Small factories move moulds, castings and coils on rail carts, often on two tracks that cross at right angles. Today a forklift carries the load from one track to the other. A supplier of workshop equipment wants a pit-mounted electric rail turntable that takes the loaded cart across, with its top level with the floor. It expects to sell about 40 a year.

The turntable must turn either way without limit, stop at every quarter turn, hold still without power, and release a track only when the rails are in line. People walk over it between runs. After a power cut, one person must bring a loaded cart to the next track without entering the pit or reaching under the load. Pits are dusty and get splashed.

The maker is a steel fabrication shop. Its gear cutter goes up to module 6, and it has no foundry.

| Need | Target or limit |
|---|---|
| Cart with load | 3,000 kg, up to 1,500 kg on one axle |
| Cart wheelbase | up to 1,700 mm |
| Track, as laid | 1,000 mm between the rails, heads 5 mm above the floor |
| Room for wheel flanges | at least 40 mm wide, 40 mm deep |
| Pit | at most 2,600 mm across, 800 mm deep |
| Anything above the floor | at most 100 mm, to pass under carts |
| Foot load on the top | 150 kg anywhere |
| Turning | 1 rpm; a quarter turn with its stop in 25 s |
| Rail ends when released | in line within 6 mm |
| Supply and drive | 380 V, 50 Hz, three-phase; 550 W; IP55 |
| Quarter turn by hand | within 10 min, at most 60 N |
| Heaviest lift on site | 1,000 kg |
| Works cost | at most 9,000 euro |

---

**The entering axle sets the structure**

A centred cart only presses down, with 29.4 kN. The hard moment is entry, when one axle of 1,500 kg stands on the rail ends. That is 14.7 kN at 1,023 mm from the turning axis, or 15 kN m of tilt.

**A deck just long enough for the cart**

Half the wheelbase is 850 mm, and I want 150 mm of rail beyond each axle. The outer side of a rail lies 550 mm from the middle, so the radius is √(1,000² + 550²) = 1,141 mm. I take 1,150 mm. With 15 mm of gap all round, the pit is 2,330 mm across.

**One slewing ring, not wheels in the pit**

Wheels on a circular track of 900 mm radius would carry the load on a wider base. But every pit would then need a 1.8 m track, levelled on site and kept clean. A four-point slewing ring takes thrust and tilt between two milled seats and brings the gear teeth with it. With 60 balls of 30 mm on a 710 mm circle, tilt puts 4 × 15 / (60 × 0.71 × sin 45°) = 2 kN on the worst ball.

The toothed outer ring turns with the deck. The inner ring, drive and switches stay on a pedestal, so endless turning twists no cable. A motor on the deck would need slip rings.

Each ring has 24 M16 fixings. On the inner circle of 644 mm, tilt pulls 4 × 15 / (0.644 × 24) = 3.9 kN on the worst one, against about 78 kN of preload at 250 N m. These fixings stand outside the 560 mm drum, where a torque wrench reaches them through a hatch. Sleeves of 50 mm give them 81 mm of grip, five diameters, so that they keep their preload when the seats settle.

**Rails in troughs, on a frame**

Each rail is a 50 mm square bar of S355 in a bent 5 mm trough. This leaves a groove 45 mm wide and 50 mm deep on both sides. Under each trough runs a box beam, 150 × 100 × 8 mm. Taken alone, it overhangs its cross beam by 743 mm: 7.36 kN × 743 mm / 110 cm³ = 50 MPa.

The loaded cross beam, a 180 mm channel, gets 17 kN from each rail beam, 225 mm outside the ring's flange. That is 17,100 × 225 / 158,000 = 24 MPa.

The deck plate is 8 mm. Its widest bay is 560 × 600 mm. For a 1.5 kN foot load, a 300 mm strip across it sees 1,500 × 560 / 4 / 3,200 = 66 MPa.

**A drive that fits under the floor**

A vertical motor with an in-line gear unit would hang from the drive shelf, 318 mm above the foot's base. The 298 mm brake motor leaves 20 mm for gears. A 200 mm gear unit would push the pit to about 870 mm, over the limit. So the motor lies flat on a helical-worm reducer whose shaft points up.

The reducer has 230:1, and 23 pinion teeth drive 139 on the ring. That makes 1,390:1, so 1,400 rpm becomes 1 rpm. The motor's 550 W are 3.75 N m, and at 52% efficiency the deck gets 3.75 × 1,390 × 0.52 = 2,700 N m. I estimate the need at 1,150 N m with speeding up, still to be tested. The inverter's 120% limit gives 3,200 N m.

Rings of this size are sold with module 6 or 8. The shop can cut only the first, so module 6 it is.

The worm locks itself, and a 4 N m spring brake holds about 4 × 1,390 = 5,560 N m without power. At 3,200 N m the pinion and the worm wheel push the output shaft the same way, and its upper bearing, a 6011, carries about 15 kN against a static rating near 21 kN. A shove of 5,560 N m takes it to about 26 kN, over that rating. This stays open: before release the reducer needs a stronger bearing there, such as a 6211 rated at 29 kN, with a larger seat. Until then the bearing must be checked after such a shove.

**Setting the teeth after the deck is on**

The drive sits on a sliding plate. Two jack screws push it in until a 0.25 mm feeler passes between the flanks and a 0.3 mm one does not. This is done at three marked teeth, the ring's high point. The teeth overlap by 11.4 mm. The plate backs off 16 mm, so the deck can be lowered past the pinion.

**Knowing which track is in line**

An encoder would report the angle but costs more, and it needs a reference to the rails. Instead, a flag hangs under each hatch, and each track has its own pair of proximity switches. The pairs are 90° apart and the flags 180°, so at most one pair is covered at any stop, also after a power cut.

The two switches of a pair stand 60 mm apart under a 66 mm flag. The first starts the slow-down to creep, the second the stop. Both stay on for 3 mm either way at 660 mm radius, which is 3 × 1,150 / 660 = 5.2 mm at the rail ends.

**Turning it without power**

A crank through a hatch fails, because the hatches turn with the deck and a cart may cover them. So the motor's rear shaft has an 8 mm hexagon socket. A loose crank reaches it through a guide tube from a covered well beside the pit. The brake stays closed and slips. It takes 4 N m and the loaded deck about 2.1 N m, so the handle needs 6.1 / 0.15 = 41 N. A quarter turn is 348 turns.

**Making forty a year**

Castings would need bought patterns, so the structure is laser-cut S235 plate and sawn sections, welded. Welding moves the seats, so both ring seats are milled afterwards. The pedestal's is cut in one set-up with the drive shelf, which keeps the pinion parallel to the ring. The deck's is cut about the middle of the finished track. The ring flanges are S355. The pinion is hobbed from 42CrMo4 and hardened.

**Cables and grease**

All leads end at an IP65 junction box on the pedestal, with sockets for a cabinet beside the pit. The inverter, the push buttons and the interlock that releases a track belong in that cabinet, which is not part of this machine. The brief wants the turntable to release a track, even in a power cut, so the cabinet must be developed and sold with it, with a battery for the switches and the interlock, at a cost still to be worked out. Switch leads and two grease hoses pass through the drum in rubber grommets. The hoses run from nipples under the hatch positions to the inner ring. A nipple in the pinion's hood greases the open mesh.

**Assembly and service**

The whole machine is an estimated 1,100 kg, too heavy for one lift. The pedestal goes in first, is levelled, anchored and grouted, and carries the drive backed off. The ring is bolted to the upturned deck. The deck then comes down on four M20 eyes, led by two pointed studs. Next come the inner ring bolts, the mesh, the hood, the flags and the hatches. Last, four M20 set screws, 40 mm long, take the place of the eyes. Each is tightened on the rib under its boss, which leaves it flush with the deck. The eyes are kept in the well for the next lift. For repair the hood, the inner ring's bolts and its grease hoses come off, the drive backs off and the deck lifts away. With the jack lugs off, the drive slides out.

**Check against the brief**

- Cart and axle load: 50 MPa in the rail beam, against a yield of 235 MPa. The welds aren't shown to last yet; their fatigue under the entering axles must be worked out before release.
- Wheelbase: met, with 160 mm of rail beyond each axle on the rail's shorter side.
- Track and flange room: met, 1,000 mm, heads 5 mm up, groove 45 × 50 mm.
- Pit: met, 2,330 mm across; 650 mm plus about 40 mm for levelling and grout.
- Above the floor: met, 5.5 mm at the hatch screws. The lifting eyes stand 71 mm up, a tripping point where people walk, so they come out after each lift and flush M20 screw plugs fill the holes.
- Foot load: met by calculation, 66 MPa against a yield of 235 MPa.
- Turning: 1 rpm met; a quarter turn of about 18 s, to be tested.
- Rail ends: 5.2 mm of the 6 mm by calculation, to be tested with the play of teeth and worm. Setting error and drift of the switches are left out, and 0.4 mm of these at the flag uses up the rest. They must be worked out, and the 3 mm overlap cut if they come to more.
- Releasing a track only when it is in line, also in a power cut: missed. The switches tell which track is in line, but the interlock that acts on them has still to be designed.
- Supply, 550 W and IP55: met by the ratings of the bought parts. The reducer hangs 30 mm above the foot's base, so the pit must drain.
- By hand: 41 N and about six minutes, to be tested. The price is a well beside every pit, 1,500 × 600 mm and 1,200 mm deep. That is deeper than the 800 mm allowed for the pit, so the buyer must be asked whether it can be dug; if not, the hand drive must change.
- Heaviest lift: deck with ring, 800 to 870 kg, to be weighed.
- Works cost: not costed; parts, shop hours and cabinet must be added up against the 9,000 euro before release. Stock sections, plain S235, a catalogue ring and gearmotor, and switches instead of an encoder serve it.

One more hazard stays open: the outer ring bolts turn with the deck, and those far from a hatch can be reached only from the pit. Someone lying there could be crushed if the deck turned, so the cabinet needs an isolator that can be locked off, and the crank, which works without power, must be locked away meanwhile.

The model that follows lacks the cabinet, and no turntable can be sold before it is designed. I still have to work out how the interlock bars a track, how long the battery must feed it and the switches, where the isolator cuts the supply, and what all this costs.

design.py (build123d, millimetres) builds the pieces and their assembly, and ends with product, the parts list, where each made piece names the folder of its shop programs. Its other words: bodies: what moves as one, the first standing still; joins: how the copies of a body hold; joints: a tree, each at 0 in the pose drawn; couples: gears, screws, belts and cables; cables: drawn only; order: each copy with the way it comes from, and how far; show: about six seconds of the product at work; stands: false if it is held, hung or bolted down; mounted: what a wall, door or bench holds; beside: lies by the product; carries: the load of its use; yearly: how many are made in a year; spec: the ratings, loads, sizes and flows of such a product; aside: pushed off its place meanwhile; drives: what moves each axis; tools: tool points with their payload; unit: two parts of one bought reducer or screw. Part 1 of 3:

FILE: design.py
"""Pit-mounted electric rail turntable for 3 t: a welded deck on a geared slewing ring, turned by a brake gearmotor."""
from math import acos, asin, atan2, cos, degrees, hypot, pi, radians, sin, sqrt, tan

from build123d import *


# Deck
DECK_R = 1150
DECK_T = 8
DECK_Z = 650  # top of the deck over the pit floor
UNDER_Z = DECK_Z - DECK_T
SEAM_X = 550  # butt weld between side plate and corner plate
SKIRT_R, SKIRT_H, SKIRT_T = 1125, 185, 6
SKIRT_IN = SKIRT_R - SKIRT_T
FIT_UP = 0.5  # gap between pieces that are welded into one another

# Track: metre gauge, between the inner faces of the rails
GAUGE = 1000
RAIL = 50  # square bar
RAIL_Y = (GAUGE + RAIL) / 2
RAIL_MITRE = 27
TROUGH_W, TROUGH_LIPS, TROUGH_T, TROUGH_BEND = 140, 220, 5, 5  # inside, over the lips, plate, inner radius
RAIL_TOP = DECK_Z + TROUGH_T
TROUGH_Z = RAIL_TOP - RAIL - TROUGH_T
TROUGH_HALF = TROUGH_W / 2 + TROUGH_T
PLATE_EDGE = TROUGH_HALF + TROUGH_BEND  # from the middle of a rail to the deck plates

# Hatches
HATCH_X, HATCH_Y, HATCH_R = 535, 312, 1037  # inner edge, half width, outer arc
HATCH_GAP, HATCH_CORNER = 1.5, 5
END_SEAM_X = HATCH_X - HATCH_GAP  # butt weld between centre plate and end plate, from each hatch to the troughs
HATCH_SCREWS = [(x, side * 285) for x in (552, 977) for side in (-1, 1)]
LEDGE_T, LEDGE_UNDER_DECK, LEDGE_UNDER_HATCH = 10, 18, 45

# Lifting eyes, DIN 580 M20
EYE_AT = 755
EYE_REST = [(x, DECK_R + 140) for x in (-500, -400, -300, -200)]  # out of the deck after the lift, they stand by the hand crank; on site they are kept in the well
EYE_D, EYE_SHANK, EYE_COLLAR, EYE_COLLAR_H, EYE_OUTER, EYE_INNER, EYE_H = 20, 30, 40, 14, 72, 40, 71
EYE_HOLE = 22
PLUG_L, PLUG_KEY, PLUG_SOCKET = 40, 10, 12  # fills the hole of an eye between lifts
BOSS_D, BOSS_H = 50, PLUG_L - DECK_T  # a plug that is tight on the eye rib is then flush with the deck

# Frame under the deck
BEAM_W, BEAM_H, BEAM_T, BEAM_CORNER = 150, 100, 8, 16  # rail beam, box section
BEAM_IN, BEAM_OUT = RAIL_Y - BEAM_W / 2, RAIL_Y + BEAM_W / 2
VENT_D = 10
CHANNEL_H, CHANNEL_W, CHANNEL_T = 180, 75, 10
FRAME_Z = UNDER_Z - CHANNEL_H
CHANNEL_Z = FRAME_Z + CHANNEL_H / 2
CROSS_X, STRINGER_Y = 280, 300  # backs of the channels
HATCH_BEAM_X = 600
RIB_T, RIB_H, RIB_TIP_H = 8, 140, 100
EYE_RIB_L, EYE_RIB_H, EYE_RIB_TIP_H = 240, 160, 40

# Slewing ring 011.30.710 to JB/T 2300, ordered with both bores turned as pilots, 608 H8 and 711 H8
RING_H, RING_STEP = 80, 10
RING_BORE, INNER_RING_D, BALL_CIRCLE, GEAR_BORE, RING_HUB = 608, 708, 710, 711, 812
BALL_D, BALLS, SPACER_D = 30, 60, 22
RING_BOLTS, INNER_CIRCLE, OUTER_CIRCLE, RING_HOLE, RING_TAP_DEPTH = 24, 644, 776, 18, 32
BOLT_START = 7.5  # so that every bolt stands between two gussets
GREASE_ANGLES, FILLER_ANGLE, FILLER_D, FILLER_PIN_D = (225, 135), 45, 32, 8  # the raceway's soft spot lies between the tracks
MODULE, PRESSURE_ANGLE = 6, 20  # the ring is also sold with module 8, which the shop can't hob
RING_TEETH, RING_SHIFT, RING_TIP = 139, 0.5, 850.8
HIGH_TEETH, MARK_D, MARK_DEPTH = (19, 20, 21), 5, 1  # the high point of the teeth, counted from the pinion; the ring is bolted on with these marks toward a hatch

# Seats of the slewing ring, milled and drilled after welding
FLANGE_PLATE, SPIGOT_PLAY, LEAD_IN = 35, 0.2, 1
DECK_FLANGE_D, DECK_FLANGE_BORE, DECK_FLANGE_T = 820, 650, 32
DECK_TAP_DEPTH, DECK_DRILL_DEPTH = 21, 25  # blind, so that no thread meets a seam on the flange's back
TOP_FLANGE_D, TOP_FLANGE_BORE, TOP_FLANGE_T, TOP_LEAD_IN = 730, 520, 29, 2
RING_TOP = FRAME_Z - DECK_FLANGE_T
RING_Z = RING_TOP - RING_H

# The inner ring's bolts stand outside the drum, where a hatch can be turned in front of each and a torque wrench reaches it
# Sleeves on bare spot faces give them a grip of five diameters. Two are pointed studs, which lead the deck down onto its spigot.
SLEEVE_D, SLEEVE_BORE, SLEEVE_L, SPOT_FACE_D, SPOT_FACE_DEPTH = 32, 17, 50, 36, 1
STUD_PLACES, STUD_MOUTH = (0, RING_BOLTS // 2), 24
STUD_D, STUD_L, STUD_IN_RING, STUD_THREAD, STUD_POINT_L, STUD_ROOT_D, STUD_TIP_D = 16, 150, 28, 34, 20, 13, 5

# Pedestal
FOOT_D, FOOT_BORE, FOOT_T = 1000, 520, 20
ANCHOR_CIRCLE, ANCHOR_HOLE, ANCHOR_OFFSET = 900, 24, 12  # for M20 anchors, each so many degrees from a gusset and open from above
LEVELLING_ANGLES = (0, 135, 225)  # for M20 levelling screws
DRUM_R, DRUM_T = 280, 10
DRUM_TOP = RING_Z - TOP_FLANGE_T
DRUM_H = DRUM_TOP - FOOT_T
LAP_R = 348  # the drive shelf and the switch arms reach under the flange to here
WINDOW_ANGLES, WINDOW_W, WINDOW_H, WINDOW_CORNER, WINDOW_Z = (37.5, 217.5), 140, 110, 15, 170  # hand holes to the hoses and leads
HOSE_HOLE, HOSE_Z, OUTLET_ANGLE = 30, 285, 225  # a hole under each switch arm, and an outlet to the junction box
GROMMET_BORE, GROMMET_D, GROMMET_LIP, GROMMET_BEAD = 22, 36, 3, 1
GUSSETS, GUSSET_T, GUSSET_R, GUSSET_TOE, GUSSET_TOP, SNIPE = 8, 12, 480, 60, 80, 15

# Drive: its own frame has the motor along x and the pinion on -y
DRIVE_TURN = 37.5
PINION_ANGLE = DRIVE_TURN - 90
GUSSET_ANGLES = [PINION_ANGLE + 360 * (k + 0.5) / GUSSETS for k in range(GUSSETS)]  # the first and the last are the shelf's cheeks
ANCHOR_ANGLES = [angle + ANCHOR_OFFSET for angle in GUSSET_ANGLES[:-1]] + [GUSSET_ANGLES[-1] - ANCHOR_OFFSET]  # none lies under the drive
CENTRES = 489  # slew axis to pinion
PINION_TEETH, PINION_W, PINION_BACKLASH, PINION_CHAMFER = 23, 66, 0.25, 2
PINION_D = MODULE * (PINION_TEETH + 2)
PINION_Z = RING_Z + RING_H / 2 - PINION_W / 2
HUB_D, HUB_L, PINION_GRIP = 80, 26, 0.03  # the pinion is shrunk on, P7 on k6
PINION_L = HUB_L + PINION_W
SHAFT_D, SHAFT_L, SHAFT_TAP_DEPTH, JOURNAL_D, WHEEL_BORE = 45, 90, 36, 55, 62
PINION_BORE = SHAFT_D - PINION_GRIP
KEY_B, KEY_H, KEY_L, KEY_IN_SHAFT, KEY_IN_HUB = 14, 9, 80, 5.5, 3.8  # DIN 6885 A
END_WASHER_D, END_WASHER_T, END_WASHER_HOLE, EDGE_BREAK = 60, 8, 17.5, 0.5
SHELF_PLATE, SHELF_T, SHELF_W, SHELF_REACH, SHELF_GAP, SHELF_STEP_Y = 25, 22, 400, 630, 220, 105  # faced up to the step, with the ring's seat
SHELF_Z = DRUM_TOP - SHELF_PLATE + SHELF_T
PLATE_T, PLATE_W, PLATE_L, PLATE_OUT, PLATE_CORNER = 15, 380, 210, 112, 10
PLATE_TOP = SHELF_Z + PLATE_T
CLAMP_X, SLOT_W, SLOT_IN, BACK_OFF = 160, 13.5, 4, 16  # the drive is backed off, out of mesh, while the deck is lowered or lifted
SLOT_TRAVEL = SLOT_IN + BACK_OFF
CLAMPS = [(side * CLAMP_X, y) for side in (-1, 1) for y in (55, -75)]  # from the pinion
SLOTS = [(x, y + (BACK_OFF - SLOT_IN) / 2) for x, y in CLAMPS]
LUG_W, LUG_H, JACK_L = 70, 48, 70
LUG_BOLTS, LUG_HOLE, LUG_TAP_DEPTH, LUG_DRILL_DEPTH = [(side * 24, SHELF_T / 2) for side in (-1, 1)], 9, 16, 20
JACK_Z = SHELF_Z + PLATE_T / 2
GUARD_W, GUARD_H, GUARD_T, GUARD_BEND = 166, 118, 2, 2
GUARD_IN, GUARD_OUT, GUARD_RELIEF = 61, 84, 2  # from the pinion to its open and its closed end
GUARD_STEP, GUARD_DROP = 14, 18  # its closed end steps out under the flags, and hangs down over the edge of the drive plate
GUARD_SCREWS = [(side * 55, -PLATE_T / 2) for side in (-1, 1)]  # in that edge, from the top of the plate
GUARD_HOLE, GUARD_TAP_DEPTH, GUARD_DRILL_DEPTH = 7, 11, 14
NOZZLE_Y, NOZZLE_Z, NOZZLE_L = -40, PINION_Z + PINION_W / 2 - PLATE_TOP, 15  # greases the pinion through the guard's side

# Gearmotor: IEC 80 B5 brake motor on a helical-worm reducer
MOTOR_Z, MOTOR_X, MOTOR_L = 130, -180, 298  # axis height, flange face, flange to grille
WORM_CENTRES, HELICAL_CENTRES = 90, 60
WORM_Z = MOTOR_Z + HELICAL_CENTRES
WORM_RATIO, HELICAL_TEETH = 60, (18, 69)
WORM_R, MESH_GAP = 15, 0.5
HELICAL_R = [HELICAL_CENTRES * teeth / sum(HELICAL_TEETH) - MESH_GAP / 2 for teeth in HELICAL_TEETH]
B5_D, B5_T, B5_CIRCLE, B5_SPIGOT, B5_HOLE = 200, 12, 165, 130, 11  # IEC 60072 flange FF165, at the motor and at the output
B5_HOLES = [(B5_CIRCLE / 2 * cos(radians(a)), B5_CIRCLE / 2 * sin(radians(a))) for a in range(45, 360, 90)]
PLATE_BORE = B5_SPIGOT + SPIGOT_PLAY  # the reducer's spigot has its standard size, so the play is in the drive plate
BARREL_R, STATOR_R, ROTOR_R, AIR_GAP, STATOR_SLOTS = 66, 60, 37.7, 0.3, 24
CORE_X, CORE_L, WINDING_HEAD = -42, 55, 17
SHIELD_X, BRAKE_X = -120, -134
COWL_X, COWL_STEP, COWL_R, FAN_COVER_R, COWL_T = -110, -238, 78, 73, 1.5
SOLE_W, SOLE_DROP, SOLE_H, SOLE_X = 142, 74, 46, (-25, -260)  # the squared underside
SOLE_BLEND, STEP_BLENDS = 5, (4, 8)  # round the underside's edges; at the foot and the crown of the cowl's step
GRILLE_R, GRILLE_PITCH, GRILLE_HOLE, GRILLE_CENTRE = 58, 12, 8, 11
ROTOR_END, CRANK_AF, CRANK_PLAY, CRANK_DEPTH, CRANK_MOUTH = 16 - MOTOR_L, 8, 0.1, 14, 12  # socket for the hand crank, behind the middle of the grille
LEVER_X, LEVER_REACH, LEVER_D, GRIP_D, GRIP_L = -155, 178, 13, 20, 45
RATING_AT, RATING_SIZE = (-140, -48), (40, 30)
TERMINAL_X, TERMINAL_W, TERMINAL_TOP, GLAND_Z, BRAKE_LEAD_Z, STATOR_LEAD_X = -65, 80, 118, 98, 72, -34
TERMINAL_FLOOR, TERMINAL_WALL, BOARD_PITCH, MOTOR_EARTH_AT = BARREL_R + 2, 3, 14, (-82, -22)
LEAD_HOLE, LEAD_GROMMET_BORE, LEAD_GROMMET_D, LEAD_GROMMET_LIP, LEAD_GROMMET_BEAD = 6, 2.5, 9, 1.5, 0.5  # where the brake's lead leaves the terminal box
CASE_W, CASE_L, CASE_TOP, CASE_WALL = 200, 160, 70, 8
CASE_FOOT, CASE_BLEND = 16, 20  # over its square foot, the case is rounded toward the motor
OUTPUT_FACE = SHELF_Z - WORM_Z
OUTPUT_BEARINGS, WORM_BEARINGS, INPUT_BEARINGS, MOTOR_BEARINGS = (-70, OUTPUT_FACE - 29), (-90, 75), (-164, -139), (-130, -18)
WORM_SHOULDER, WORM_SHOULDER_R = 6, 22  # the reducer is ordered with its worm in two angular-contact bearings, face to face, each against a shoulder

# Hand drive
# The worm locks itself, the hatches turn with the deck, and a cart covers them. So without power the deck is cranked from a well beside the pit, outside its sweep.
# The well, 1500 long, 600 wide and 1200 deep, lies on the motor's axis beyond the cross track's approach rail, and belongs to the pit like the anchors.
# So does a guide tube 20 x 1.5 through the wall between them, which is grouted in with the crank lying in it and in the rotor's socket.
# The crank passes 220 mm under the flags, so it goes in at any angle of the deck. It turns the rotor through the closed brake, and nobody holds the lever:
# 4 N m for the brake, and 2.1 for the loaded deck at 40% efficiency, are 41 N at the handle and 63 MPa in the bit.
# A quarter turn takes 348 turns and six minutes, in which the brake takes up 25 W and warms by under 10 K. The isolator is locked off meanwhile.
PIT_R, WELL_WALL, KNUCKLE_ROOM = DECK_R + 15, 550, 90
CRANK_D, CRANK_THROW, CRANK_HANDLE, CRANK_BEND = 16, 150, 150, 32
BIT_L, BIT_IN, BIT_HOLE, BIT_TIP_D, BIT_POINT_L = 55, 15, 9.3, 4, 3  # drawn hexagon bar, welded into the end of the crank
CRANK_REST = (-650, DECK_R + 50)  # it is delivered loose and lies behind the turntable; on site it hangs in the well

# Position switches and flags
# A flag hangs under each hatch, and each track has its own pair of switches, so at every stop the flag and the switches that set it lie under a hatch.
# The inverter has two ramps down. The first switch that a flag covers starts one of 1 s, from full speed to the creep, 10 mm/s at the flag.
# The second starts one of 0.6 s, from the creep to rest, in which the deck runs on by the overlap.
# With the rails in line, each switch is slid toward the flag until it comes on, and then further by the overlap; the other flag is set to match by its own slots.
# So both stay on for 3 mm either way. Teeth, run-out and worm give the flag 1.2 mm of play, and scatter of the ramp and drift of the switch take 0.8 mm more.
ARM_ANGLES, ARM_REACH, ARM_W, ARM_T = (180, 90), 750, 130, 12  # main track, cross track
HOLE_ANGLES = (*ARM_ANGLES, OUTLET_ANGLE)
FLAG_Z, FLAG_H, FLAG_T, FLAG_BEND = 360, 195, 5, 5
SWITCH_R, SWITCH_SPAN, OVERLAP = 660, 60, 3
FLAG_W = SWITCH_SPAN + 2 * OVERLAP
FLAG_TOP_W, FLAG_BLADE, FLAG_NECK = 110, 85, 40
FLAG_BOLT_Z, FLAG_BOLT_Y, FLAG_SLOT_W, FLAG_SLOT_L = 535, 30, 9, 25
SWITCH_AT = [(SWITCH_R, side * SWITCH_SPAN / 2) for side in (-1, 1)]
SWITCH_D, SWITCH_L, SWITCH_GAP, SWITCH_NUT_T, SWITCH_TRAVEL = 18, 70, 4, 4, 14
GREASE_R, NIPPLE_D, NIPPLE_THREAD, PANEL_PLAY = 720, 10, 21, 0.5

# Junction box
BOX_ANGLE, BOX_Z = GUSSET_ANGLES[-2], 190  # at the toe of a gusset, out of the way of anchors and ring bolts
BOX_W, BOX_H, BOX_D, LID_D, BOX_T, BOX_CORNER = 150, 200, 65, 15, 3, 8
BOX_FOOT_W, BOX_FOOT_L, BOX_FOOT_T = 130, 240, 4  # cast feet, so that no fixing screw enters the sealed room
BOX_SCREWS = [(x, y) for x in (-55, 55) for y in (-110, 110)]
MOUNT_H, MOUNT_T = 315, 10  # the mount stands out over the box, for the pedestal's earth screw
LID_SCREWS = [(x, y) for x in (-66, 66) for y in (-91, 91)]
RAIL_SCREWS, BOSS_TOP, BOSS_TAP_DEPTH = [(0, -68), (0, 68)], 11, 9
BOX_EARTHS, MOUNT_EARTH = [(42, 22), (-25, 110)], (45, 130)  # inside the box, on its foot; on the pedestal
EARTH_LUG_T, EARTH_LUG_L = 1, 18
WIRE_Z, TERMINAL_HALF, TERMINAL_PITCH = 36, 21, 6.2
POWER_Y, SIGNAL_Y = -35, 35
POWER_TERMINALS = [POWER_Y + (k - 3.5) * TERMINAL_PITCH for k in range(8)]  # U, V, W, brake L and N, two for the thermal protector, PE
SIGNAL_TERMINALS = [SIGNAL_Y + (k - 3.5) * TERMINAL_PITCH for k in range(8)]  # for each track: first switch, +24 V, 0 V, second switch
POWER_SOCKETS = [(-1, POWER_Y, WIRE_Z), (1, POWER_Y, WIRE_Z)]  # side, height and depth: from the cabinet, to the motor
SIGNAL_SOCKETS = [(-1, SIGNAL_Y + y, WIRE_Z + z) for y in (-16, 16) for z in (-13, 13)]  # one for each switch
CONTROL_SOCKET = (1, SIGNAL_Y, WIRE_Z)  # to the cabinet
POWER_PANEL, POWER_THREAD, POWER_REACH, POWER_PLUG_L = 25, 23, 12, 70  # M25 in the wall, M23 coupling
SIGNAL_PANEL, SIGNAL_THREAD, SIGNAL_REACH, SIGNAL_PLUG_L = 16, 12, 8.5, 46.5  # M16 in the wall, M12 A coupling to IEC 61076-2-101
SIGNAL_PINS = {1: (-1.9, 1.9), 2: (1.9, 1.9), 3: (1.9, -1.9), 4: (-1.9, -1.9)}  # +24 V, spare, 0 V, output
CONTROL_PINS = [(2.8 * cos(2 * pi * k / 7), 2.8 * sin(2 * pi * k / 7)) for k in range(7)] + [(0, 0)]
SOCKET_TAIL, SOCKET_FRONT, SOLDER_END = 15, 4, 4

# Across flats and head height of ISO 4017 bolts; bore, outside and thickness of washers
HEX_HEADS = {8: (13, 5.3), 10: (16, 6.4), 12: (18, 7.5), 16: (24, 10)}
WASHERS = {6: (6.5, 10.8, 1.8), 8: (8.7, 16.6, 2.5), 10: (10.7, 21, 2.5), 12: (13, 25.4, 3.4), 16: (17, 30.7, 3.4)}  # wedge-lock pairs to DIN 25201
RING_WASHER = (17, 30, 3)  # ISO 7089
EARTH_WASHER = (5.1, 9.2, 1.2)  # DIN 127 B

UP = (Align.CENTER, Align.CENTER, Align.MIN)
DOWN = (Align.CENTER, Align.CENTER, Align.MAX)


def chord(radius, offset):
    """Half the chord of a circle at that offset from its centre."""
    return sqrt(radius**2 - offset**2)


def polar(radius, angle):
    return radius * cos(radians(angle)), radius * sin(radians(angle))


def profile(points, plane=Plane.XY):
    with BuildSketch(plane) as sketch:
        with BuildLine():
            Polyline(points, close=True)
        make_face()
    return sketch.sketch


def bent_section(middle_line, thickness, inner_radius, plane):
    """Section of a sheet that is bent at each corner of its middle line."""
    with BuildSketch(plane) as sketch:
        with BuildLine():
            FilletPolyline(middle_line, radius=inner_radius + thickness / 2)
        trace(line_width=thickness)
    return sketch.sketch


def gear_outline(teeth, tip_d, shift=0, backlash=0, first_tooth=0):
    """Spur teeth as a hob leaves them: involute flanks that run into trochoid roots."""
    pitch_r, alpha, step = MODULE * teeth / 2, radians(PRESSURE_ANGLE), 360 / teeth
    base_r, tip_r, hob_corner = pitch_r * cos(alpha), tip_d / 2, 0.2 * MODULE
    thickness = MODULE * (pi / 2 + 2 * shift * tan(alpha)) - backlash
    corner_depth = MODULE * (1.25 - shift) - hob_corner  # the centre of the hob's corner, under the pitch line
    corner_side = (pi * MODULE - thickness) / 2 - corner_depth * tan(alpha) - hob_corner / cos(alpha)

    def root(normal):
        slide = corner_depth * tan(normal)
        x, y = slide + hob_corner * sin(normal), pitch_r - corner_depth - hob_corner * cos(normal)
        return hypot(x, y), step / 2 - degrees(atan2(x, y) - (slide - corner_side) / pitch_r)

    def involute(r):
        roll = acos(base_r / r)
        return r, degrees(thickness / 2 / pitch_r + tan(alpha) - alpha - tan(roll) + roll)

    flank = [root((pi / 2 - alpha) * k / 6) for k in range(7)]  # radius, and angle from the middle of the tooth
    flank += [involute(flank[6][0] + (tip_r - flank[6][0]) * k / 6) for k in range(1, 7)]
    edges = []
    for tooth in range(teeth):
        middle = first_tooth + step * tooth
        rising, falling = ([Vector(polar(r, middle + side * angle)) for r, angle in flank] for side in (-1, 1))
        root_r, root_angle = flank[0]
        edges += [Edge.make_spline(rising), Edge.make_spline(falling),
                  Edge.make_three_point_arc(rising[-1], polar(tip_r, middle), falling[-1]),
                  Edge.make_three_point_arc(falling[0], polar(root_r, middle + step / 2), polar(root_r, middle + step - root_angle))]
    return Face(Wire(edges))


# ---------------------------------------------------------------- Deck plates

def hatch_outline(grown=0, corner=HATCH_CORNER):
    with BuildSketch() as outline:
        Circle(HATCH_R + grown)
        with Locations((HATCH_X - grown, 0)):
            Rectangle(DECK_R, 2 * (HATCH_Y + grown), align=(Align.MIN, Align.CENTER), mode=Mode.INTERSECT)
        fillet([v for v in outline.vertices() if abs(v.Y) > 1], corner)
    return outline.sketch


def make_centre_plate():
    with BuildPart() as plate:
        Box(2 * END_SEAM_X, 2 * (RAIL_Y - PLATE_EDGE), DECK_T, align=UP)
    return plate.part


def make_end_plate():
    """The deck between the troughs, round three sides of a hatch."""
    opening = hatch_outline(HATCH_GAP, HATCH_CORNER + HATCH_GAP)
    with BuildPart() as plate:
        with BuildSketch():
            Circle(DECK_R)
            with Locations((END_SEAM_X, 0)):
                Rectangle(DECK_R, 2 * (RAIL_Y - PLATE_EDGE), align=(Align.MIN, Align.CENTER), mode=Mode.INTERSECT)
                Rectangle(4 * HATCH_CORNER, 2 * (HATCH_Y + HATCH_GAP), mode=Mode.SUBTRACT)
            add(opening, mode=Mode.SUBTRACT)
        extrude(amount=DECK_T)
    return plate.part


def deck_segment(side):
    """The deck outside a trough, on one side of the butt weld, with its hole for a lifting eye."""
    with BuildPart() as plate:
        with BuildSketch():
            Circle(DECK_R)
            with Locations((SEAM_X + side * DECK_R, RAIL_Y + PLATE_EDGE)):
                Rectangle(2 * DECK_R, DECK_R, align=(Align.CENTER, Align.MIN), mode=Mode.INTERSECT)
            with Locations((side * EYE_AT, EYE_AT)):
                Circle(EYE_HOLE / 2, mode=Mode.SUBTRACT)
        extrude(amount=DECK_T)
    return plate.part


def make_side_plate():
    return deck_segment(-1)


def make_corner_plate():
    return deck_segment(1)


def make_hatch():
    with BuildPart() as hatch:
        extrude(hatch_outline(), DECK_T)
        with Locations(HATCH_SCREWS):
            Hole(11 / 2)
    return hatch.part


def make_hatch_ledge():
    outer, inner = hatch_outline(LEDGE_UNDER_DECK), hatch_outline(-LEDGE_UNDER_HATCH, 2 * HATCH_CORNER)
    with BuildPart() as ledge:
        with BuildSketch():
            add(outer)
            add(inner, mode=Mode.SUBTRACT)
            Rectangle(2 * HATCH_BEAM_X, DECK_R, mode=Mode.SUBTRACT)
        extrude(amount=LEDGE_T)
        with Locations(HATCH_SCREWS[2:]):
            Hole(10 / 2)  # M10
    return ledge.part


# The ends of a trough follow the skirt, and are square across each wall and its two bends: (x, y from the rail)
TROUGH_ENDS = [(chord(SKIRT_R, RAIL_Y + side * at), side * y)
               for side in (-1, 1)
               for at, y in [(TROUGH_HALF - TROUGH_T / 2, TROUGH_W / 2 - TROUGH_BEND), (TROUGH_HALF - TROUGH_T / 2, PLATE_EDGE), (TROUGH_LIPS / 2, TROUGH_LIPS / 2)][::side]]


def make_trough():
    wall, floor, lip = TROUGH_HALF - TROUGH_T / 2, TROUGH_T / 2, RAIL + TROUGH_T / 2
    hat = [(-TROUGH_LIPS / 2, lip), (-wall, lip), (-wall, floor), (wall, floor), (wall, lip), (TROUGH_LIPS / 2, lip)]
    plan = TROUGH_ENDS + [(-x, y) for x, y in reversed(TROUGH_ENDS)]
    with BuildPart() as trough:
        extrude(bent_section(hat, TROUGH_T, TROUGH_BEND, Plane.YZ), DECK_R, both=True)
        extrude(profile(plan), 2 * RAIL, both=True, mode=Mode.INTERSECT)
    return trough.part


def mitred_plan(half_length, width, mitre):
    """Plan of a bar along x whose ends are cut back toward +y."""
    back = width / 2 * tan(radians(mitre))
    return profile([(-half_length - back, -width / 2), (half_length + back, -width / 2), (half_length - back, width / 2), (back - half_length, width / 2)])


RAIL_HALF = round(chord(DECK_R, RAIL_Y))
BEAM_HALF = (chord(SKIRT_IN, BEAM_IN) + chord(SKIRT_IN, BEAM_OUT)) / 2  # both sides of a rail beam reach the skirt
BEAM_MITRE = degrees(atan2(chord(SKIRT_IN, BEAM_IN) - BEAM_HALF, BEAM_W / 2))


def make_rail():
    with BuildPart() as rail:
        extrude(mitred_plan(RAIL_HALF, RAIL, RAIL_MITRE), RAIL / 2, both=True)
    return rail.part


NOTCH_FROM, NOTCH_TO = degrees(asin((RAIL_Y - TROUGH_HALF - FIT_UP) / SKIRT_R)), degrees(asin((RAIL_Y + TROUGH_HALF + FIT_UP) / SKIRT_IN))
NOTCH_H = UNDER_Z - TROUGH_Z


def make_skirt_half():
    """Hangs from z = 0, with a notch for each end of a trough."""
    with BuildPart() as skirt:
        with BuildSketch(Plane.XZ):
            with Locations((SKIRT_IN, 0)):
                Rectangle(SKIRT_T, SKIRT_H, align=(Align.MIN, Align.MAX))
        revolve(axis=Axis.Z, revolution_arc=180)
        for start in (NOTCH_FROM, 180 - NOTCH_TO):
            wedge = [(0, 0), polar(DECK_R, start), polar(DECK_R, start + NOTCH_TO - NOTCH_FROM)]
            extrude(profile(wedge), NOTCH_H, both=True, mode=Mode.SUBTRACT)
    return skirt.part


# ---------------------------------------------------------------- Deck frame

def make_rail_beam():
    with BuildPart() as beam:
        with BuildSketch(Plane.YZ):
            RectangleRounded(BEAM_W, BEAM_H, BEAM_CORNER)
            RectangleRounded(BEAM_W - 2 * BEAM_T, BEAM_H - 2 * BEAM_T, BEAM_CORNER - BEAM_T, mode=Mode.SUBTRACT)
        extrude(amount=DECK_R, both=True)
        extrude(mitred_plan(BEAM_HALF, BEAM_W, BEAM_MITRE), BEAM_H, both=True, mode=Mode.INTERSECT)
        with Locations((0, 0, -BEAM_H / 2)):
            Hole(VENT_D / 2, 2 * BEAM_T)
    return beam.part


def channel_section():
    """Its back lies on the y axis, and its flanges point to +z."""
    with BuildSketch(Plane.YZ) as section:
        Rectangle(CHANNEL_H, CHANNEL_W, align=(Align.CENTER, Align.MIN))
        with Locations((0, CHANNEL_T)):
            Rectangle(CHANNEL_H - 2 * CHANNEL_T, CHANNEL_W, align=(Align.CENTER, Align.MIN), mode=Mode.SUBTRACT)
    return section.sketch


def make_cross_beam():
    with BuildPart() as beam:
        extrude(channel_section(), BEAM_IN, both=True)
    return beam.part


def make_stringer():
    with BuildPart() as beam:
        extrude(channel_section(), CROSS_X, both=True)
    return beam.part


HATCH_BEAM_TAPS = [(y, HATCH_BEAM_X - x) for x, y in HATCH_SCREWS[:2]]  # along the beam, from its back
FLAG_TAPS = [(side * FLAG_BOLT_Y, FLAG_BOLT_Z - CHANNEL_Z) for side in (-1, 1)]


def make_hatch_beam():
    with BuildPart() as beam:
        extrude(channel_section(), BEAM_IN, both=True)
        with Locations([Location((x, CHANNEL_H / 2, z), (90, 0, 0)) for x, z in HATCH_BEAM_TAPS]):
            Hole(10 / 2, 2 * CHANNEL_T)  # M10, in the top flange
        with Locations(FLAG_TAPS):
            Hole(8 / 2, 2 * CHANNEL_T)  # M8
    return beam.part


def make_rib():
    """From the rail beam at x = 0 to the skirt, hanging from y = 0."""
    length = chord(SKIRT_IN, CROSS_X + RIB_T / 2) - BEAM_OUT
    with BuildPart() as rib:
        extrude(profile([(0, 0), (0, -RIB_H), (length, -RIB_TIP_H), (length, 0)]), RIB_T, dir=(0, 0, 1))
    return rib.part


def make_eye_rib():
    """Runs inward from the skirt at x = 0, with a notch for the boss of a lifting eye."""
    with BuildPart() as rib:
        extrude(profile([(0, 0), (0, -EYE_RIB_H), (EYE_RIB_L, -EYE_RIB_TIP_H), (EYE_RIB_L, 0)]), RIB_T, dir=(0, 0, 1))
        with BuildSketch():
            with Locations((SKIRT_IN - hypot(EYE_AT, EYE_AT), 0)):
                Rectangle(BOSS_D + FIT_UP, 2 * BOSS_H)
        extrude(amount=RIB_T, mode=Mode.SUBTRACT)
    return rib.part


def make_eye_boss():
    with BuildPart() as boss:
        Cylinder(BOSS_D / 2, BOSS_H, align=UP)
        Hole(EYE_D / 2)  # M20
        chamfer(boss.edges().filter_by(GeomType.CIRCLE), EDGE_BREAK)
    return boss.part


def ring_flange(outside, bore, seat, pilot, lead_in):
    """A seat for the slewing ring at z = seat, with the spigot that centres it."""
    with BuildPart() as flange:
        Cylinder(outside / 2, seat, align=UP)
        Cylinder((pilot - SPIGOT_PLAY) / 2, FLANGE_PLATE, align=UP)
        chamfer(flange.edges().group_by(Axis.Z)[-1], lead_in)
        Hole(bore / 2)
    return flange.part


OUTER_HOLES = [polar(OUTER_CIRCLE / 2, BOLT_START + 360 * k / RING_BOLTS) for k in range(RING_BOLTS)]


def make_deck_flange():
    """Spigot and threads are cut about the middle of the track, once the rails are welded in."""
    blank = ring_flange(DECK_FLANGE_D, DECK_FLANGE_BORE, DECK_FLANGE_T, GEAR_BORE, LEAD_IN)
    with BuildPart() as flange:
        add(blank)
        with Locations([(x, y, DECK_FLANGE_T) for x, y in OUTER_HOLES]):
            Hole(16 / 2, DECK_TAP_DEPTH)  # M16
            Hole(14 / 2, DECK_DRILL_DEPTH)
    return flange.part


def make_flag():
    """Its leg lies against x = 0, and its blade passes over the switches."""
    middle = FLAG_T / 2
    leg = [(FLAG_W / 2, 0), (FLAG_W / 2, FLAG_NECK), (FLAG_TOP_W / 2, FLAG_H)]
    with BuildPart() as flag:
        extrude(bent_section([(middle, FLAG_H), (middle, middle), (FLAG_BLADE, middle)], FLAG_T, FLAG_BEND, Plane.XZ), FLAG_TOP_W, both=True)
        extrude(profile(leg + [(-y, z) for y, z in reversed(leg)], Plane.YZ), FLAG_BLADE, both=True, mode=Mode.INTERSECT)
        with BuildSketch(Plane.YZ):
            with Locations([(side * FLAG_BOLT_Y, FLAG_BOLT_Z - FLAG_Z) for side in (-1, 1)]):
                SlotOverall(FLAG_SLOT_L, FLAG_SLOT_W)
        extrude(amount=FLAG_T, mode=Mode.SUBTRACT)
    return flag.part


# ---------------------------------------------------------------- Pedestal

LEVELLING_TAPS = [polar(ANCHOR_CIRCLE / 2, angle) for angle in LEVELLING_ANGLES]


def make_foot_ring():
    with BuildPart() as foot:
        Cylinder(FOOT_D / 2, FOOT_T, align=UP)
        Hole(FOOT_BORE / 2)
        with Locations([polar(ANCHOR_CIRCLE / 2, angle) for angle in ANCHOR_ANGLES]):
            Hole(ANCHOR_HOLE / 2)
        with Locations(LEVELLING_TAPS):
            Hole(20 / 2)  # M20
    return foot.part


DRUM_MIDDLE = DRUM_R - DRUM_T / 2


def make_drum():
    with BuildPart() as drum:
        Cylinder(DRUM_R, DRUM_H, align=UP)
        Hole(DRUM_R - DRUM_T)
        # the hand holes are cut in the flat, so that their sides point to the axis once it is rolled
        for angle in WINDOW_ANGLES:
            for r in (DRUM_R - 3 * DRUM_T, DRUM_R + DRUM_T):
                with BuildSketch(Plane.YZ.rotated((0, 0, angle)).offset(r)):
                    with Locations((0, WINDOW_Z - FOOT_T)):
                        RectangleRounded(2 * r * tan(WINDOW_W / 2 / DRUM_MIDDLE), WINDOW_H, WINDOW_CORNER)
            loft(mode=Mode.SUBTRACT)
        with Locations([Plane.YZ.rotated((0, 0, angle)).offset(DRUM_R) for angle in HOLE_ANGLES]):
            with Locations((0, HOSE_Z - FOOT_T)):
                Hole(HOSE_HOLE / 2, 2 * DRUM_T)
    return drum.part


INNER_HOLES = [polar(INNER_CIRCLE / 2, 360 * k / RING_BOLTS) for k in range(RING_BOLTS)]  # in the drive's frame
STUD_HOLES = [INNER_HOLES[k] for k in STUD_PLACES]


def make_pedestal_flange():
    blank = ring_flange(TOP_FLANGE_D, TOP_FLANGE_BORE, TOP_FLANGE_T, RING_BORE, TOP_LEAD_IN)
    with BuildPart() as flange:
        add(blank)
        with Locations(INNER_HOLES):
            Hole(RING_HOLE / 2)
            Hole(SPOT_FACE_D / 2, SPOT_FACE_DEPTH)
        with Locations([(x, y, TOP_FLANGE_T) for x, y in STUD_HOLES]):
            CounterSinkHole(RING_HOLE / 2, STUD_MOUTH / 2, counter_sink_angle=90)
    return flange.part


def plain_ring(outside, bore, length):
    with BuildPart() as ring:
        Cylinder(outside / 2, length, align=UP)
        chamfer(ring.edges().filter_by(GeomType.CIRCLE), EDGE_BREAK)
        Hole(bore / 2)
    return ring.part


def make_ring_sleeve():
    return plain_ring(SLEEVE_D, SLEEVE_BORE, SLEEVE_L)


def make_guide_stud():
    """M16 at both ends; the end at z = 0 is glued into the inner ring with thread locker."""
    run_in, root = (STUD_D - STUD_ROOT_D) / 2, STUD_L - STUD_POINT_L
    with BuildPart() as stud:
        revolve(profile([(0, 0), (STUD_ROOT_D / 2, 0), (STUD_D / 2, run_in), (STUD_D / 2, root - run_in), (STUD_ROOT_D / 2, root),
                         (STUD_TIP_D / 2, STUD_L), (0, STUD_L)], Plane.XZ), Axis.Z)
    return stud.part


GUSSET_W = GUSSET_R - DRUM_R
GUSSET_BACK = [(SNIPE, DRUM_H), (0, DRUM_H - SNIPE), (0, SNIPE), (SNIPE, 0)]  # against the drum, clear of its seams


def make_gusset():
    """Stands on the foot ring, and carries the rim of the flange."""
    with BuildPart() as gusset:
        extrude(profile([*GUSSET_BACK, (GUSSET_W, 0), (GUSSET_W, GUSSET_TOE), (GUSSET_TOP, DRUM_H)]), GUSSET_T, dir=(0, 0, 1))
    return gusset.part


def make_shelf_cheek():
    """A gusset with a step that takes the drive shelf."""
    step_x, step_y = LAP_R - FIT_UP - DRUM_R, DRUM_H - SHELF_PLATE
    with BuildPart() as cheek:
        extrude(profile([*GUSSET_BACK, (GUSSET_W, 0), (GUSSET_W, step_y), (step_x, step_y), (step_x, DRUM_H)]), GUSSET_T, dir=(0, 0, 1))
    return cheek.part


LUG_TAPS = [(side * CLAMP_X + x, CENTRES - SHELF_REACH, z) for side in (-1, 1) for x, z in LUG_BOLTS]


def make_drive_shelf():
    """About the pinion's axis; the reducer's neck hangs through the fork."""
    with BuildPart() as shelf:
        with BuildSketch():
            with Locations((0, CENTRES - SHELF_REACH)):
                Rectangle(SHELF_W, SHELF_REACH - chord(LAP_R, SHELF_W / 2) - SNIPE, align=(Align.CENTER, Align.MIN))
            with Locations((0, CENTRES)):
                Circle(LAP_R, mode=Mode.SUBTRACT)
            Circle(SHELF_GAP / 2, mode=Mode.SUBTRACT)
            Rectangle(SHELF_GAP, SHELF_REACH, align=(Align.CENTER, Align.MAX), mode=Mode.SUBTRACT)
        extrude(amount=SHELF_PLATE)
        with Locations((0, SHELF_STEP_Y, SHELF_T)):
            Box(SHELF_W, SHELF_REACH, SHELF_PLATE, align=(Align.CENTER, Align.MAX, Align.MIN), mode=Mode.SUBTRACT)
        with Locations(CLAMPS):
            Hole(12 / 2)  # M12
        with Locations([Location(at, (90, 0, 0)) for at in LUG_TAPS]):
            Hole(8 / 2, LUG_TAP_DEPTH)  # M8
            Hole(6.8 / 2, LUG_DRILL_DEPTH)
    return shelf.part


JACK_IN_LUG = JACK_Z - SHELF_Z + SHELF_T


def make_jack_lug():
    """Bolted to the end of the shelf; with both lugs off, the drive slides out from under the deck."""
    with BuildPart() as lug:
        with BuildSketch() as outline:
            Rectangle(LUG_W, LUG_H, align=(Align.CENTER, Align.MIN))
            fillet(outline.vertices().group_by(Axis.Y)[-1], PLATE_CORNER)
        extrude(amount=PLATE_T)
        with Locations((0, JACK_IN_LUG)):
            Hole(12 / 2)  # M12
        with Locations(LUG_BOLTS):
            Hole(LUG_HOLE / 2)
    return lug.part


def make_switch_arm():
    """About the slew axis; its root is welded under the rim of the pedestal's flange."""
    with BuildPart() as arm:
        with BuildSketch() as outline:
            Rectangle(ARM_REACH, ARM_W, align=(Align.MIN, Align.CENTER))
            fillet(outline.vertices().group_by(Axis.X)[-1], PLATE_CORNER)
            Circle(LAP_R, mode=Mode.SUBTRACT)
            with Locations(SWITCH_AT):
                SlotCenterToCenter(SWITCH_TRAVEL, SWITCH_D + PANEL_PLAY, rotation=90, mode=Mode.SUBTRACT)
        extrude(amount=ARM_T)
        with Locations((GREASE_R, 0)):
            Hole((NIPPLE_D + PANEL_PLAY) / 2)
    return arm.part


MOUNT_TAPS = [(x, y + BOX_Z - FOOT_T) for x, y in (*BOX_SCREWS, MOUNT_EARTH)]


def make_box_mount():
    """Stands on the foot ring, against the toe of a gusset."""
    with BuildPart() as mount:
        with BuildSketch() as outline:
            Rectangle(BOX_W, MOUNT_H, align=(Align.CENTER, Align.MIN))
            fillet(outline.vertices().group_by(Axis.Y)[-1], PLATE_CORNER)
        extrude(amount=MOUNT_T)
        with Locations(MOUNT_TAPS):
            Hole(5 / 2)  # M5
    return mount.part


# ---------------------------------------------------------------- Drive pieces

GUARD_TAPS = [(x, -PLATE_OUT, PLATE_T + z) for x, z in GUARD_SCREWS]


def make_drive_plate():
    """Carries the reducer by its spigot, and slides on the shelf to set the backlash."""
    with BuildPart() as plate:
        with BuildSketch():
            with Locations((0, PLATE_L / 2 - PLATE_OUT)):
                RectangleRounded(PLATE_W, PLATE_L, PLATE_CORNER)
            Circle(PLATE_BORE / 2, mode=Mode.SUBTRACT)
        extrude(amount=PLATE_T)
        chamfer(plate.faces().sort_by(Axis.Z)[0].inner_wires()[0].edges(), LEAD_IN)
        with BuildSketch():
            with Locations(SLOTS):
                SlotCenterToCenter(SLOT_TRAVEL, SLOT_W, rotation=90)
        extrude(amount=PLATE_T, mode=Mode.SUBTRACT)
        with Locations(B5_HOLES):
            Hole(B5_HOLE / 2)
        with Locations([Location(at, (90, 0, 0)) for at in GUARD_TAPS]):
            Hole(6 / 2, GUARD_TAP_DEPTH)  # M6
            Hole(5 / 2, GUARD_DRILL_DEPTH)
    return plate.part


def make_pinion():
    """Its hub, at z = 0, stands on the shoulder of the output shaft."""
    with BuildPart() as pinion:
        with Locations((0, 0, HUB_L)):
            Cylinder(PINION_D / 2, PINION_W, align=UP)
        chamfer(pinion.edges().filter_by(GeomType.CIRCLE), PINION_CHAMFER)
        Cylinder(HUB_D / 2, HUB_L, align=UP)
        Hole(PINION_BORE / 2)
        chamfer(pinion.edges().group_by(Axis.Z)[0] + pinion.edges().group_by(Axis.Z)[-1].sort_by(SortBy.RADIUS)[:1], LEAD_IN)
        extrude(gear_outline(PINION_TEETH, PINION_D, backlash=PINION_BACKLASH), PINION_L, dir=(0, 0, 1), mode=Mode.INTERSECT)
        Box(SHAFT_D / 2 + KEY_IN_HUB, KEY_B, PINION_L, align=(Align.MIN, Align.CENTER, Align.MIN), mode=Mode.SUBTRACT)
    return pinion.part


def make_end_washer():
    return plain_ring(END_WASHER_D, END_WASHER_HOLE, END_WASHER_T)


GUARD_CUT = GUARD_T + GUARD_BEND + GUARD_RELIEF  # each wall stops this far short of the corner


def make_pinion_guard():
    """A hood that is open toward the ring gear. It slides over the pinion from outside, once the mesh is set."""
    wall, top, back = (GUARD_W - GUARD_T) / 2, GUARD_H - GUARD_T / 2, GUARD_T / 2 - GUARD_OUT
    step, lip = GUARD_STEP - GUARD_T / 2, -PLATE_OUT - GUARD_T / 2
    hood = [(-wall, 0), (-wall, top), (wall, top), (wall, 0)]
    end = [(0, top), (back, top), (back, step), (lip, step), (lip, -GUARD_DROP)]
    with BuildPart() as guard:
        extrude(bent_section(hood, GUARD_T, GUARD_BEND, Plane.XZ.offset(-GUARD_IN)), GUARD_IN + GUARD_OUT - GUARD_CUT, dir=(0, -1, 0))
        extrude(bent_section(end, GUARD_T, GUARD_BEND, Plane.YZ), GUARD_W / 2 - GUARD_CUT, both=True)
        with Locations(Plane.XZ.offset(PLATE_OUT)):
            with Locations(GUARD_SCREWS):
                Hole(GUARD_HOLE / 2)
        with Locations(Location((GUARD_W / 2, NOZZLE_Y, NOZZLE_Z), (0, 90, 0))):
            Hole((NIPPLE_D + PANEL_PLAY) / 2, 2 * GUARD_T)
    return guard.part


SOCKET_TO_WALL = chord(PIT_R, CENTRES + WORM_CENTRES) + MOTOR_X + ROTOR_END + CRANK_DEPTH
CRANK_L = round(SOCKET_TO_WALL + WELL_WALL + KNUCKLE_ROOM - BIT_L + BIT_IN, -1)


def make_hand_crank():
    """Its shank lies along x, with the hole for the bit at x = 0."""
    with BuildPart() as crank:
        with BuildLine():
            FilletPolyline((0, 0), (CRANK_L, 0), (CRANK_L, CRANK_THROW), (CRANK_L + CRANK_HANDLE, CRANK_THROW), radius=CRANK_BEND)
        with BuildSketch(Plane.YZ):
            Circle(CRANK_D / 2)
        sweep()
        chamfer(crank.faces().filter_by(GeomType.PLANE).edges(), EDGE_BREAK)
        with Locations(Rot(0, -90, 0)):
            Hole(BIT_HOLE / 2, BIT_IN)
    return crank.part


def make_crank_bit():
    """Its point finds the hole in the grille and the mouth of the rotor's socket."""
    with BuildPart() as bit:
        with BuildSketch():
            RegularPolygon(CRANK_AF / 2, 6, major_radius=False)
        extrude(amount=BIT_L)
        revolve(profile([(0, 0), (BIT_TIP_D / 2 + BIT_POINT_L, 0), (BIT_TIP_D / 2 + BIT_POINT_L, BIT_L - BIT_POINT_L), (BIT_TIP_D / 2, BIT_L), (0, BIT_L)], Plane.XZ),
                Axis.Z, mode=Mode.INTERSECT)
    return bit.part


# ---------------------------------------------------------------- Slewing ring, bought

RACE_IN, RACE_OUT, RACE_PLAY = INNER_RING_D / 2, GEAR_BORE / 2, 0.05
INNER_TOP = RING_H - RING_STEP
SEAL_SEAT, SEAL_SQUEEZE = 4, 0.8


def radial(angle, radius, z):
    """On a radius of the slew axis, with z pointing outward."""
    return Rot(0, 0, angle) * Pos(radius, 0, z) * Rot(0, 90, 0)


def inner_ring_section():
    with BuildSketch(Plane.XZ) as section:
        with Locations((RING_BORE / 2, 0)):
            Rectangle(RACE_IN - RING_BORE / 2, INNER_TOP, align=Align.MIN)
        chamfer(section.vertices().group_by(Axis.X)[0], LEAD_IN)
        with Locations((BALL_CIRCLE / 2, RING_H / 2)):
            Circle(BALL_D / 2 + RACE_PLAY, mode=Mode.SUBTRACT)
        with Locations((RACE_IN, SEAL_SEAT)):
            Rectangle(SEAL_SEAT, SEAL_SEAT, align=(Align.MAX, Align.MIN), mode=Mode.SUBTRACT)
    return section.sketch


FILLER_PIN_AT = (*polar(INNER_CIRCLE / 2, FILLER_ANGLE), INNER_TOP)
FILLER_PIN_L = 56


def make_inner_ring():
    with BuildPart() as ring:
        revolve(inner_ring_section(), Axis.Z)
        with PolarLocations(INNER_CIRCLE / 2, RING_BOLTS, start_angle=BOLT_START):
            Hole(16 / 2, RING_TAP_DEPTH)  # M16
        with Locations([radial(angle, RING_BORE / 2, RING_H / 2) for angle in GREASE_ANGLES]):
            Hole(NIPPLE_D / 2, 12)  # M10 x 1
            Hole(2, BALL_CIRCLE - RING_BORE)
        with Locations(radial(FILLER_ANGLE, INNER_CIRCLE / 2, RING_H / 2)):
            Hole(FILLER_D / 2, RING_H)
        with Locations(FILLER_PIN_AT):
            Cylinder(FILLER_PIN_D / 2, FILLER_PIN_L, align=DOWN, mode=Mode.SUBTRACT)
    return ring.part


def make_filler_plug():
    with BuildPart() as plug:
        revolve(inner_ring_section(), Axis.Z)
        with Locations(radial(FILLER_ANGLE, INNER_CIRCLE / 2, RING_H / 2)):
            Cylinder(FILLER_D / 2, RING_H, mode=Mode.INTERSECT)
        with Locations(FILLER_PIN_AT):
            Hole(FILLER_PIN_D / 2)
    return plug.part


def make_filler_pin():
    with BuildPart() as pin:
        Cylinder(FILLER_PIN_D / 2, FILLER_PIN_L, align=DOWN)
    return pin.part

def make_gear_ring():
    with BuildPart() as ring:
        with BuildSketch(Plane.XY.offset(RING_STEP)):
            add(gear_outline(RING_TEETH, RING_TIP, RING_SHIFT, first_tooth=PINION_ANGLE))
        extrude(amount=INNER_TOP - RING_STEP)
        with Locations((0, 0, INNER_TOP)):
            Cylinder(RING_HUB / 2, RING_STEP, align=UP)
        with BuildSketch(Plane.XZ):
            Rectangle(RACE_OUT, RING_H, align=Align.MIN)
            with Locations((BALL_CIRCLE / 2, RING_H / 2)):
                Circle(BALL_D / 2 + RACE_PLAY)
            with Locations((RACE_OUT, RING_H - SEAL_SEAT)):
                Rectangle(SEAL_SEAT, SEAL_SEAT, align=(Align.MIN, Align.MAX))
        revolve(axis=Axis.Z, mode=Mode.SUBTRACT)
        with Locations(OUTER_HOLES):
            Hole(RING_HOLE / 2)
        with Locations([(*polar(MODULE * RING_TEETH / 2, PINION_ANGLE + 360 * tooth / RING_TEETH), INNER_TOP) for tooth in HIGH_TEETH]):
            Hole(MARK_D / 2, MARK_DEPTH)
    return ring.part


def make_ball_row():
    with BuildPart() as row:
        with BuildSketch(Plane.XZ):
            with Locations((BALL_CIRCLE / 2, 0)):
                RegularPolygon(SPACER_D / 2, 8, rotation=22.5)
        revolve(axis=Axis.Z)
        with PolarLocations(BALL_CIRCLE / 2, BALLS, start_angle=180 / BALLS):
            Sphere(BALL_D / 2)
    return row.part


def lip_seal(way):
    """Drawn unstrained: its foot is squeezed into a groove of one ring, and its lip presses on the face of the other. way is 1 for the lower seal."""
    low, high, tip = SEAL_SEAT - SEAL_SQUEEZE / 2, 2 * SEAL_SEAT + SEAL_SQUEEZE / 2, RING_STEP + SEAL_SQUEEZE
    face = RACE_IN if way > 0 else RACE_OUT
    lip = [(-SEAL_SEAT, low), (-SEAL_SEAT, high), (3, high), (8, tip), (11, tip), (4, low)]
    with BuildPart() as seal:
        revolve(profile([(face + way * r, RING_H / 2 + way * (z - RING_H / 2)) for r, z in lip], Plane.XZ), Axis.Z)
    return seal.part


def make_lower_seal():
    return lip_seal(1)


def make_upper_seal():
    return lip_seal(-1)


# ---------------------------------------------------------------- Brake motor, bought: along x, flange face on x = 0

def make_motor_frame():
    with BuildPart() as frame:
        revolve(profile([(3.5, 11), (3.5, B5_SPIGOT / 2), (0, B5_SPIGOT / 2), (0, B5_D / 2), (-B5_T, B5_D / 2), (-B5_T, BARREL_R),
                         (SHIELD_X, BARREL_R), (SHIELD_X, 0), (3.5, 0)]), Axis.X)
        with BuildSketch(Plane.YZ.offset(SOLE_X[0])):
            for start in (-15, 135):
                with PolarLocations(BARREL_R - 1, 5, start_angle=start, angular_range=75):
                    Rectangle(COWL_R - BARREL_R, 3, align=(Align.MIN, Align.CENTER))
            Circle(COWL_R - COWL_T, mode=Mode.INTERSECT)
        extrude(amount=SHIELD_X - SOLE_X[0])
        with BuildSketch(Plane.YZ.offset(SOLE_X[0])):
            with Locations((0, -SOLE_DROP)):
                RectangleRounded(SOLE_W, SOLE_H, SOLE_BLEND, align=(Align.CENTER, Align.MIN))
        extrude(amount=COWL_X - SOLE_X[0])
        with Locations((TERMINAL_X, 0, 0)):
            Box(TERMINAL_W, TERMINAL_W, TERMINAL_TOP, align=UP)
        with Locations((TERMINAL_X, 0, TERMINAL_FLOOR)):
            Box(TERMINAL_W - 2 * TERMINAL_WALL, TERMINAL_W - 2 * TERMINAL_WALL, TERMINAL_TOP, align=UP, mode=Mode.SUBTRACT)
        with Locations((*MOTOR_EARTH_AT, TERMINAL_FLOOR)):
            Cylinder(4, 8, align=UP)  # earth stud
        revolve(profile([(4, 0), (4, 11), (-4, 11), (-4, 23.5), (-19, 23.5), (-19, 30), (-B5_T, 30), (-B5_T, STATOR_R),
                         (SHIELD_X, STATOR_R), (SHIELD_X, 0)]), Axis.X, mode=Mode.SUBTRACT)
        with Locations(Plane.YZ):
            with Locations(B5_HOLES):
                Hole(B5_HOLE / 2, B5_T)
        with Locations(Plane.YZ.offset(TERMINAL_X - TERMINAL_W / 2)):
            with Locations((0, GLAND_Z)):
                Hole(20 / 2, 4)  # M20 x 1.5
            with Locations((0, BRAKE_LEAD_Z)):
                Hole(LEAD_HOLE / 2, 4)
        with Locations((STATOR_LEAD_X, 0, BARREL_R)):
            Hole(5, 10)
    return frame.part


def make_terminal_lid():
    with BuildPart() as lid:
        Box(TERMINAL_W, TERMINAL_W, 6, align=UP)
        chamfer(lid.edges().group_by(Axis.Z)[-1], 2)
        with Locations((0, 0, 6)), GridLocations(TERMINAL_W - 16, TERMINAL_W - 16, 2, 2):
            Cylinder(4, 2.5, align=UP)
    return lid.part


def make_terminal_board():
    """Six studs on an insulating block."""
    with BuildPart() as board:
        Box(26, 42, 10, align=UP)
        with GridLocations(BOARD_PITCH, BOARD_PITCH, 2, 3):
            Cylinder(2, 20, align=UP)
            Cylinder(4, 13, align=UP)
    return board.part


def make_brake_rectifier():
    with BuildPart() as rectifier:
        Box(20, 24, 18, align=UP)
        chamfer(rectifier.edges().group_by(Axis.Z)[-1], 1)
    return rectifier.part


def make_motor_gland():
    with BuildPart() as gland:
        Cylinder(20 / 2, 5, align=DOWN)
        with BuildSketch():
            RegularPolygon(24 / 2, 6, major_radius=False, rotation=30)
        extrude(amount=18)
        Cylinder(11, 27, align=UP)
        fillet(gland.edges().group_by(Axis.Z)[-1], 4)
        Hole(12 / 2)
    return gland.part


def make_end_shield():
    with BuildPart() as shield:
        revolve(profile([(SHIELD_X + 4, 57), (SHIELD_X + 4, STATOR_R), (SHIELD_X, STATOR_R), (SHIELD_X, BARREL_R), (BRAKE_X, BARREL_R), (BRAKE_X, 11),
                         (MOTOR_BEARINGS[0], 11), (MOTOR_BEARINGS[0], 23.5), (SHIELD_X + 5, 23.5), (SHIELD_X + 5, 30), (SHIELD_X - 4, 30), (SHIELD_X - 4, 57)]), Axis.X)
    return shield.part


def stator_slots():
    with BuildSketch(Plane.YZ.offset(CORE_X)) as slots:
        with PolarLocations(ROTOR_R + 8.5, STATOR_SLOTS):
            Rectangle(12, 5.5)
    return slots.sketch


def make_motor_stator():
    with BuildPart() as stator:
        with BuildSketch(Plane.YZ.offset(CORE_X)):
            Circle(STATOR_R)
            Circle(ROTOR_R + AIR_GAP, mode=Mode.SUBTRACT)
        extrude(amount=-CORE_L)
        extrude(stator_slots(), -CORE_L, mode=Mode.SUBTRACT)
    return stator.part


def make_motor_winding():
    with BuildPart() as winding:
        extrude(stator_slots(), -CORE_L)
        with BuildSketch():
            with Locations([(x, ROTOR_R + 9) for x in (CORE_X + WINDING_HEAD / 2, CORE_X - CORE_L - WINDING_HEAD / 2)]):
                RectangleRounded(WINDING_HEAD, 16, 1)
        revolve(axis=Axis.X)
    return winding.part


def make_thermal_protector():
    """A bimetal switch that lies on the head of the winding."""
    with BuildPart() as protector:
        Cylinder(4.5, 4, align=UP)
        fillet(protector.edges().group_by(Axis.Z)[-1], 1)
    return protector.part


def make_motor_rotor():
    """Cage rotor on its shaft: 19 x 40 with a key at the front, a key for the brake disc and a socket for a hand crank at the back."""
    front, back = MOTOR_BEARINGS[1], MOTOR_BEARINGS[0] + 14
    with BuildPart() as rotor:
        revolve(profile([(40, 0), (40, 9.5), (0, 9.5), (0, 10), (front, 10), (front, 13), (CORE_X + 8, 13), (CORE_X + 8, 34), (CORE_X, 34), (CORE_X, ROTOR_R),
                         (CORE_X - CORE_L, ROTOR_R), (CORE_X - CORE_L, 34), (CORE_X - CORE_L - 8, 34), (CORE_X - CORE_L - 8, 13), (back, 13), (back, 10),
                         (BRAKE_X, 10), (BRAKE_X, 9.5), (ROTOR_END, 9.5), (ROTOR_END, CRANK_MOUTH / 2), (ROTOR_END + CRANK_MOUTH / 2, 0)]), Axis.X)
        with BuildSketch():
            with Locations((20, 0)):
                SlotOverall(32, 6)
            with Locations((BRAKE_X - 10, 0)):
                SlotOverall(16, 6)
        extrude(amount=12)
        with BuildSketch(Plane.YZ.offset(ROTOR_END)):
            RegularPolygon((CRANK_AF + CRANK_PLAY) / 2, 6, major_radius=False)
        extrude(amount=CRANK_DEPTH, mode=Mode.SUBTRACT)
    return rotor.part


def make_brake_disc():
    with BuildPart() as disc:
        revolve(profile([(0, 9.5), (0, 38), (-7, 38), (-7, 15), (-20, 15), (-20, 9.5)]), Axis.X)
        Box(40, 6, 12.3, align=UP, mode=Mode.SUBTRACT)
    return disc.part


BRAKE_R, BRAKE_POSTS, BRAKE_SPRINGS = 51.5, [polar(45, a) for a in (30, 150, 270)], [polar(43, a) for a in (90, 210, 330)]


def make_brake_armature():
    with BuildPart() as armature:
        with BuildSketch(Plane.YZ.offset(-7)):
            Circle(BRAKE_R)
            Circle(17, mode=Mode.SUBTRACT)
            with Locations(BRAKE_POSTS):
                Circle(4.7, mode=Mode.SUBTRACT)
        extrude(amount=-6)
    return armature.part


def make_brake_magnet():
    with BuildPart() as magnet:
        revolve(profile([(-13.2, 17), (-13.2, 23), (-35, 23), (-35, 36), (-13.2, 36), (-13.2, BRAKE_R), (-43, BRAKE_R), (-43, 17)]), Axis.X)
        with BuildSketch(Plane.YZ):
            with Locations(BRAKE_POSTS):
                Circle(4.5)
        extrude(amount=-47)
        with BuildSketch(Plane.YZ):
            with Locations(BRAKE_SPRINGS):
                Circle(4.2)
        extrude(amount=-33, mode=Mode.SUBTRACT)
    return magnet.part


def make_brake_coil():
    with BuildPart() as coil:
        revolve(profile([(-15, 23), (-15, 36), (-35, 36), (-35, 23)]), Axis.X)
    return coil.part


def make_brake_spring():
    with BuildPart() as spring:
        Cylinder(4, 20, align=UP)
        Hole(2.6)
    return spring.part
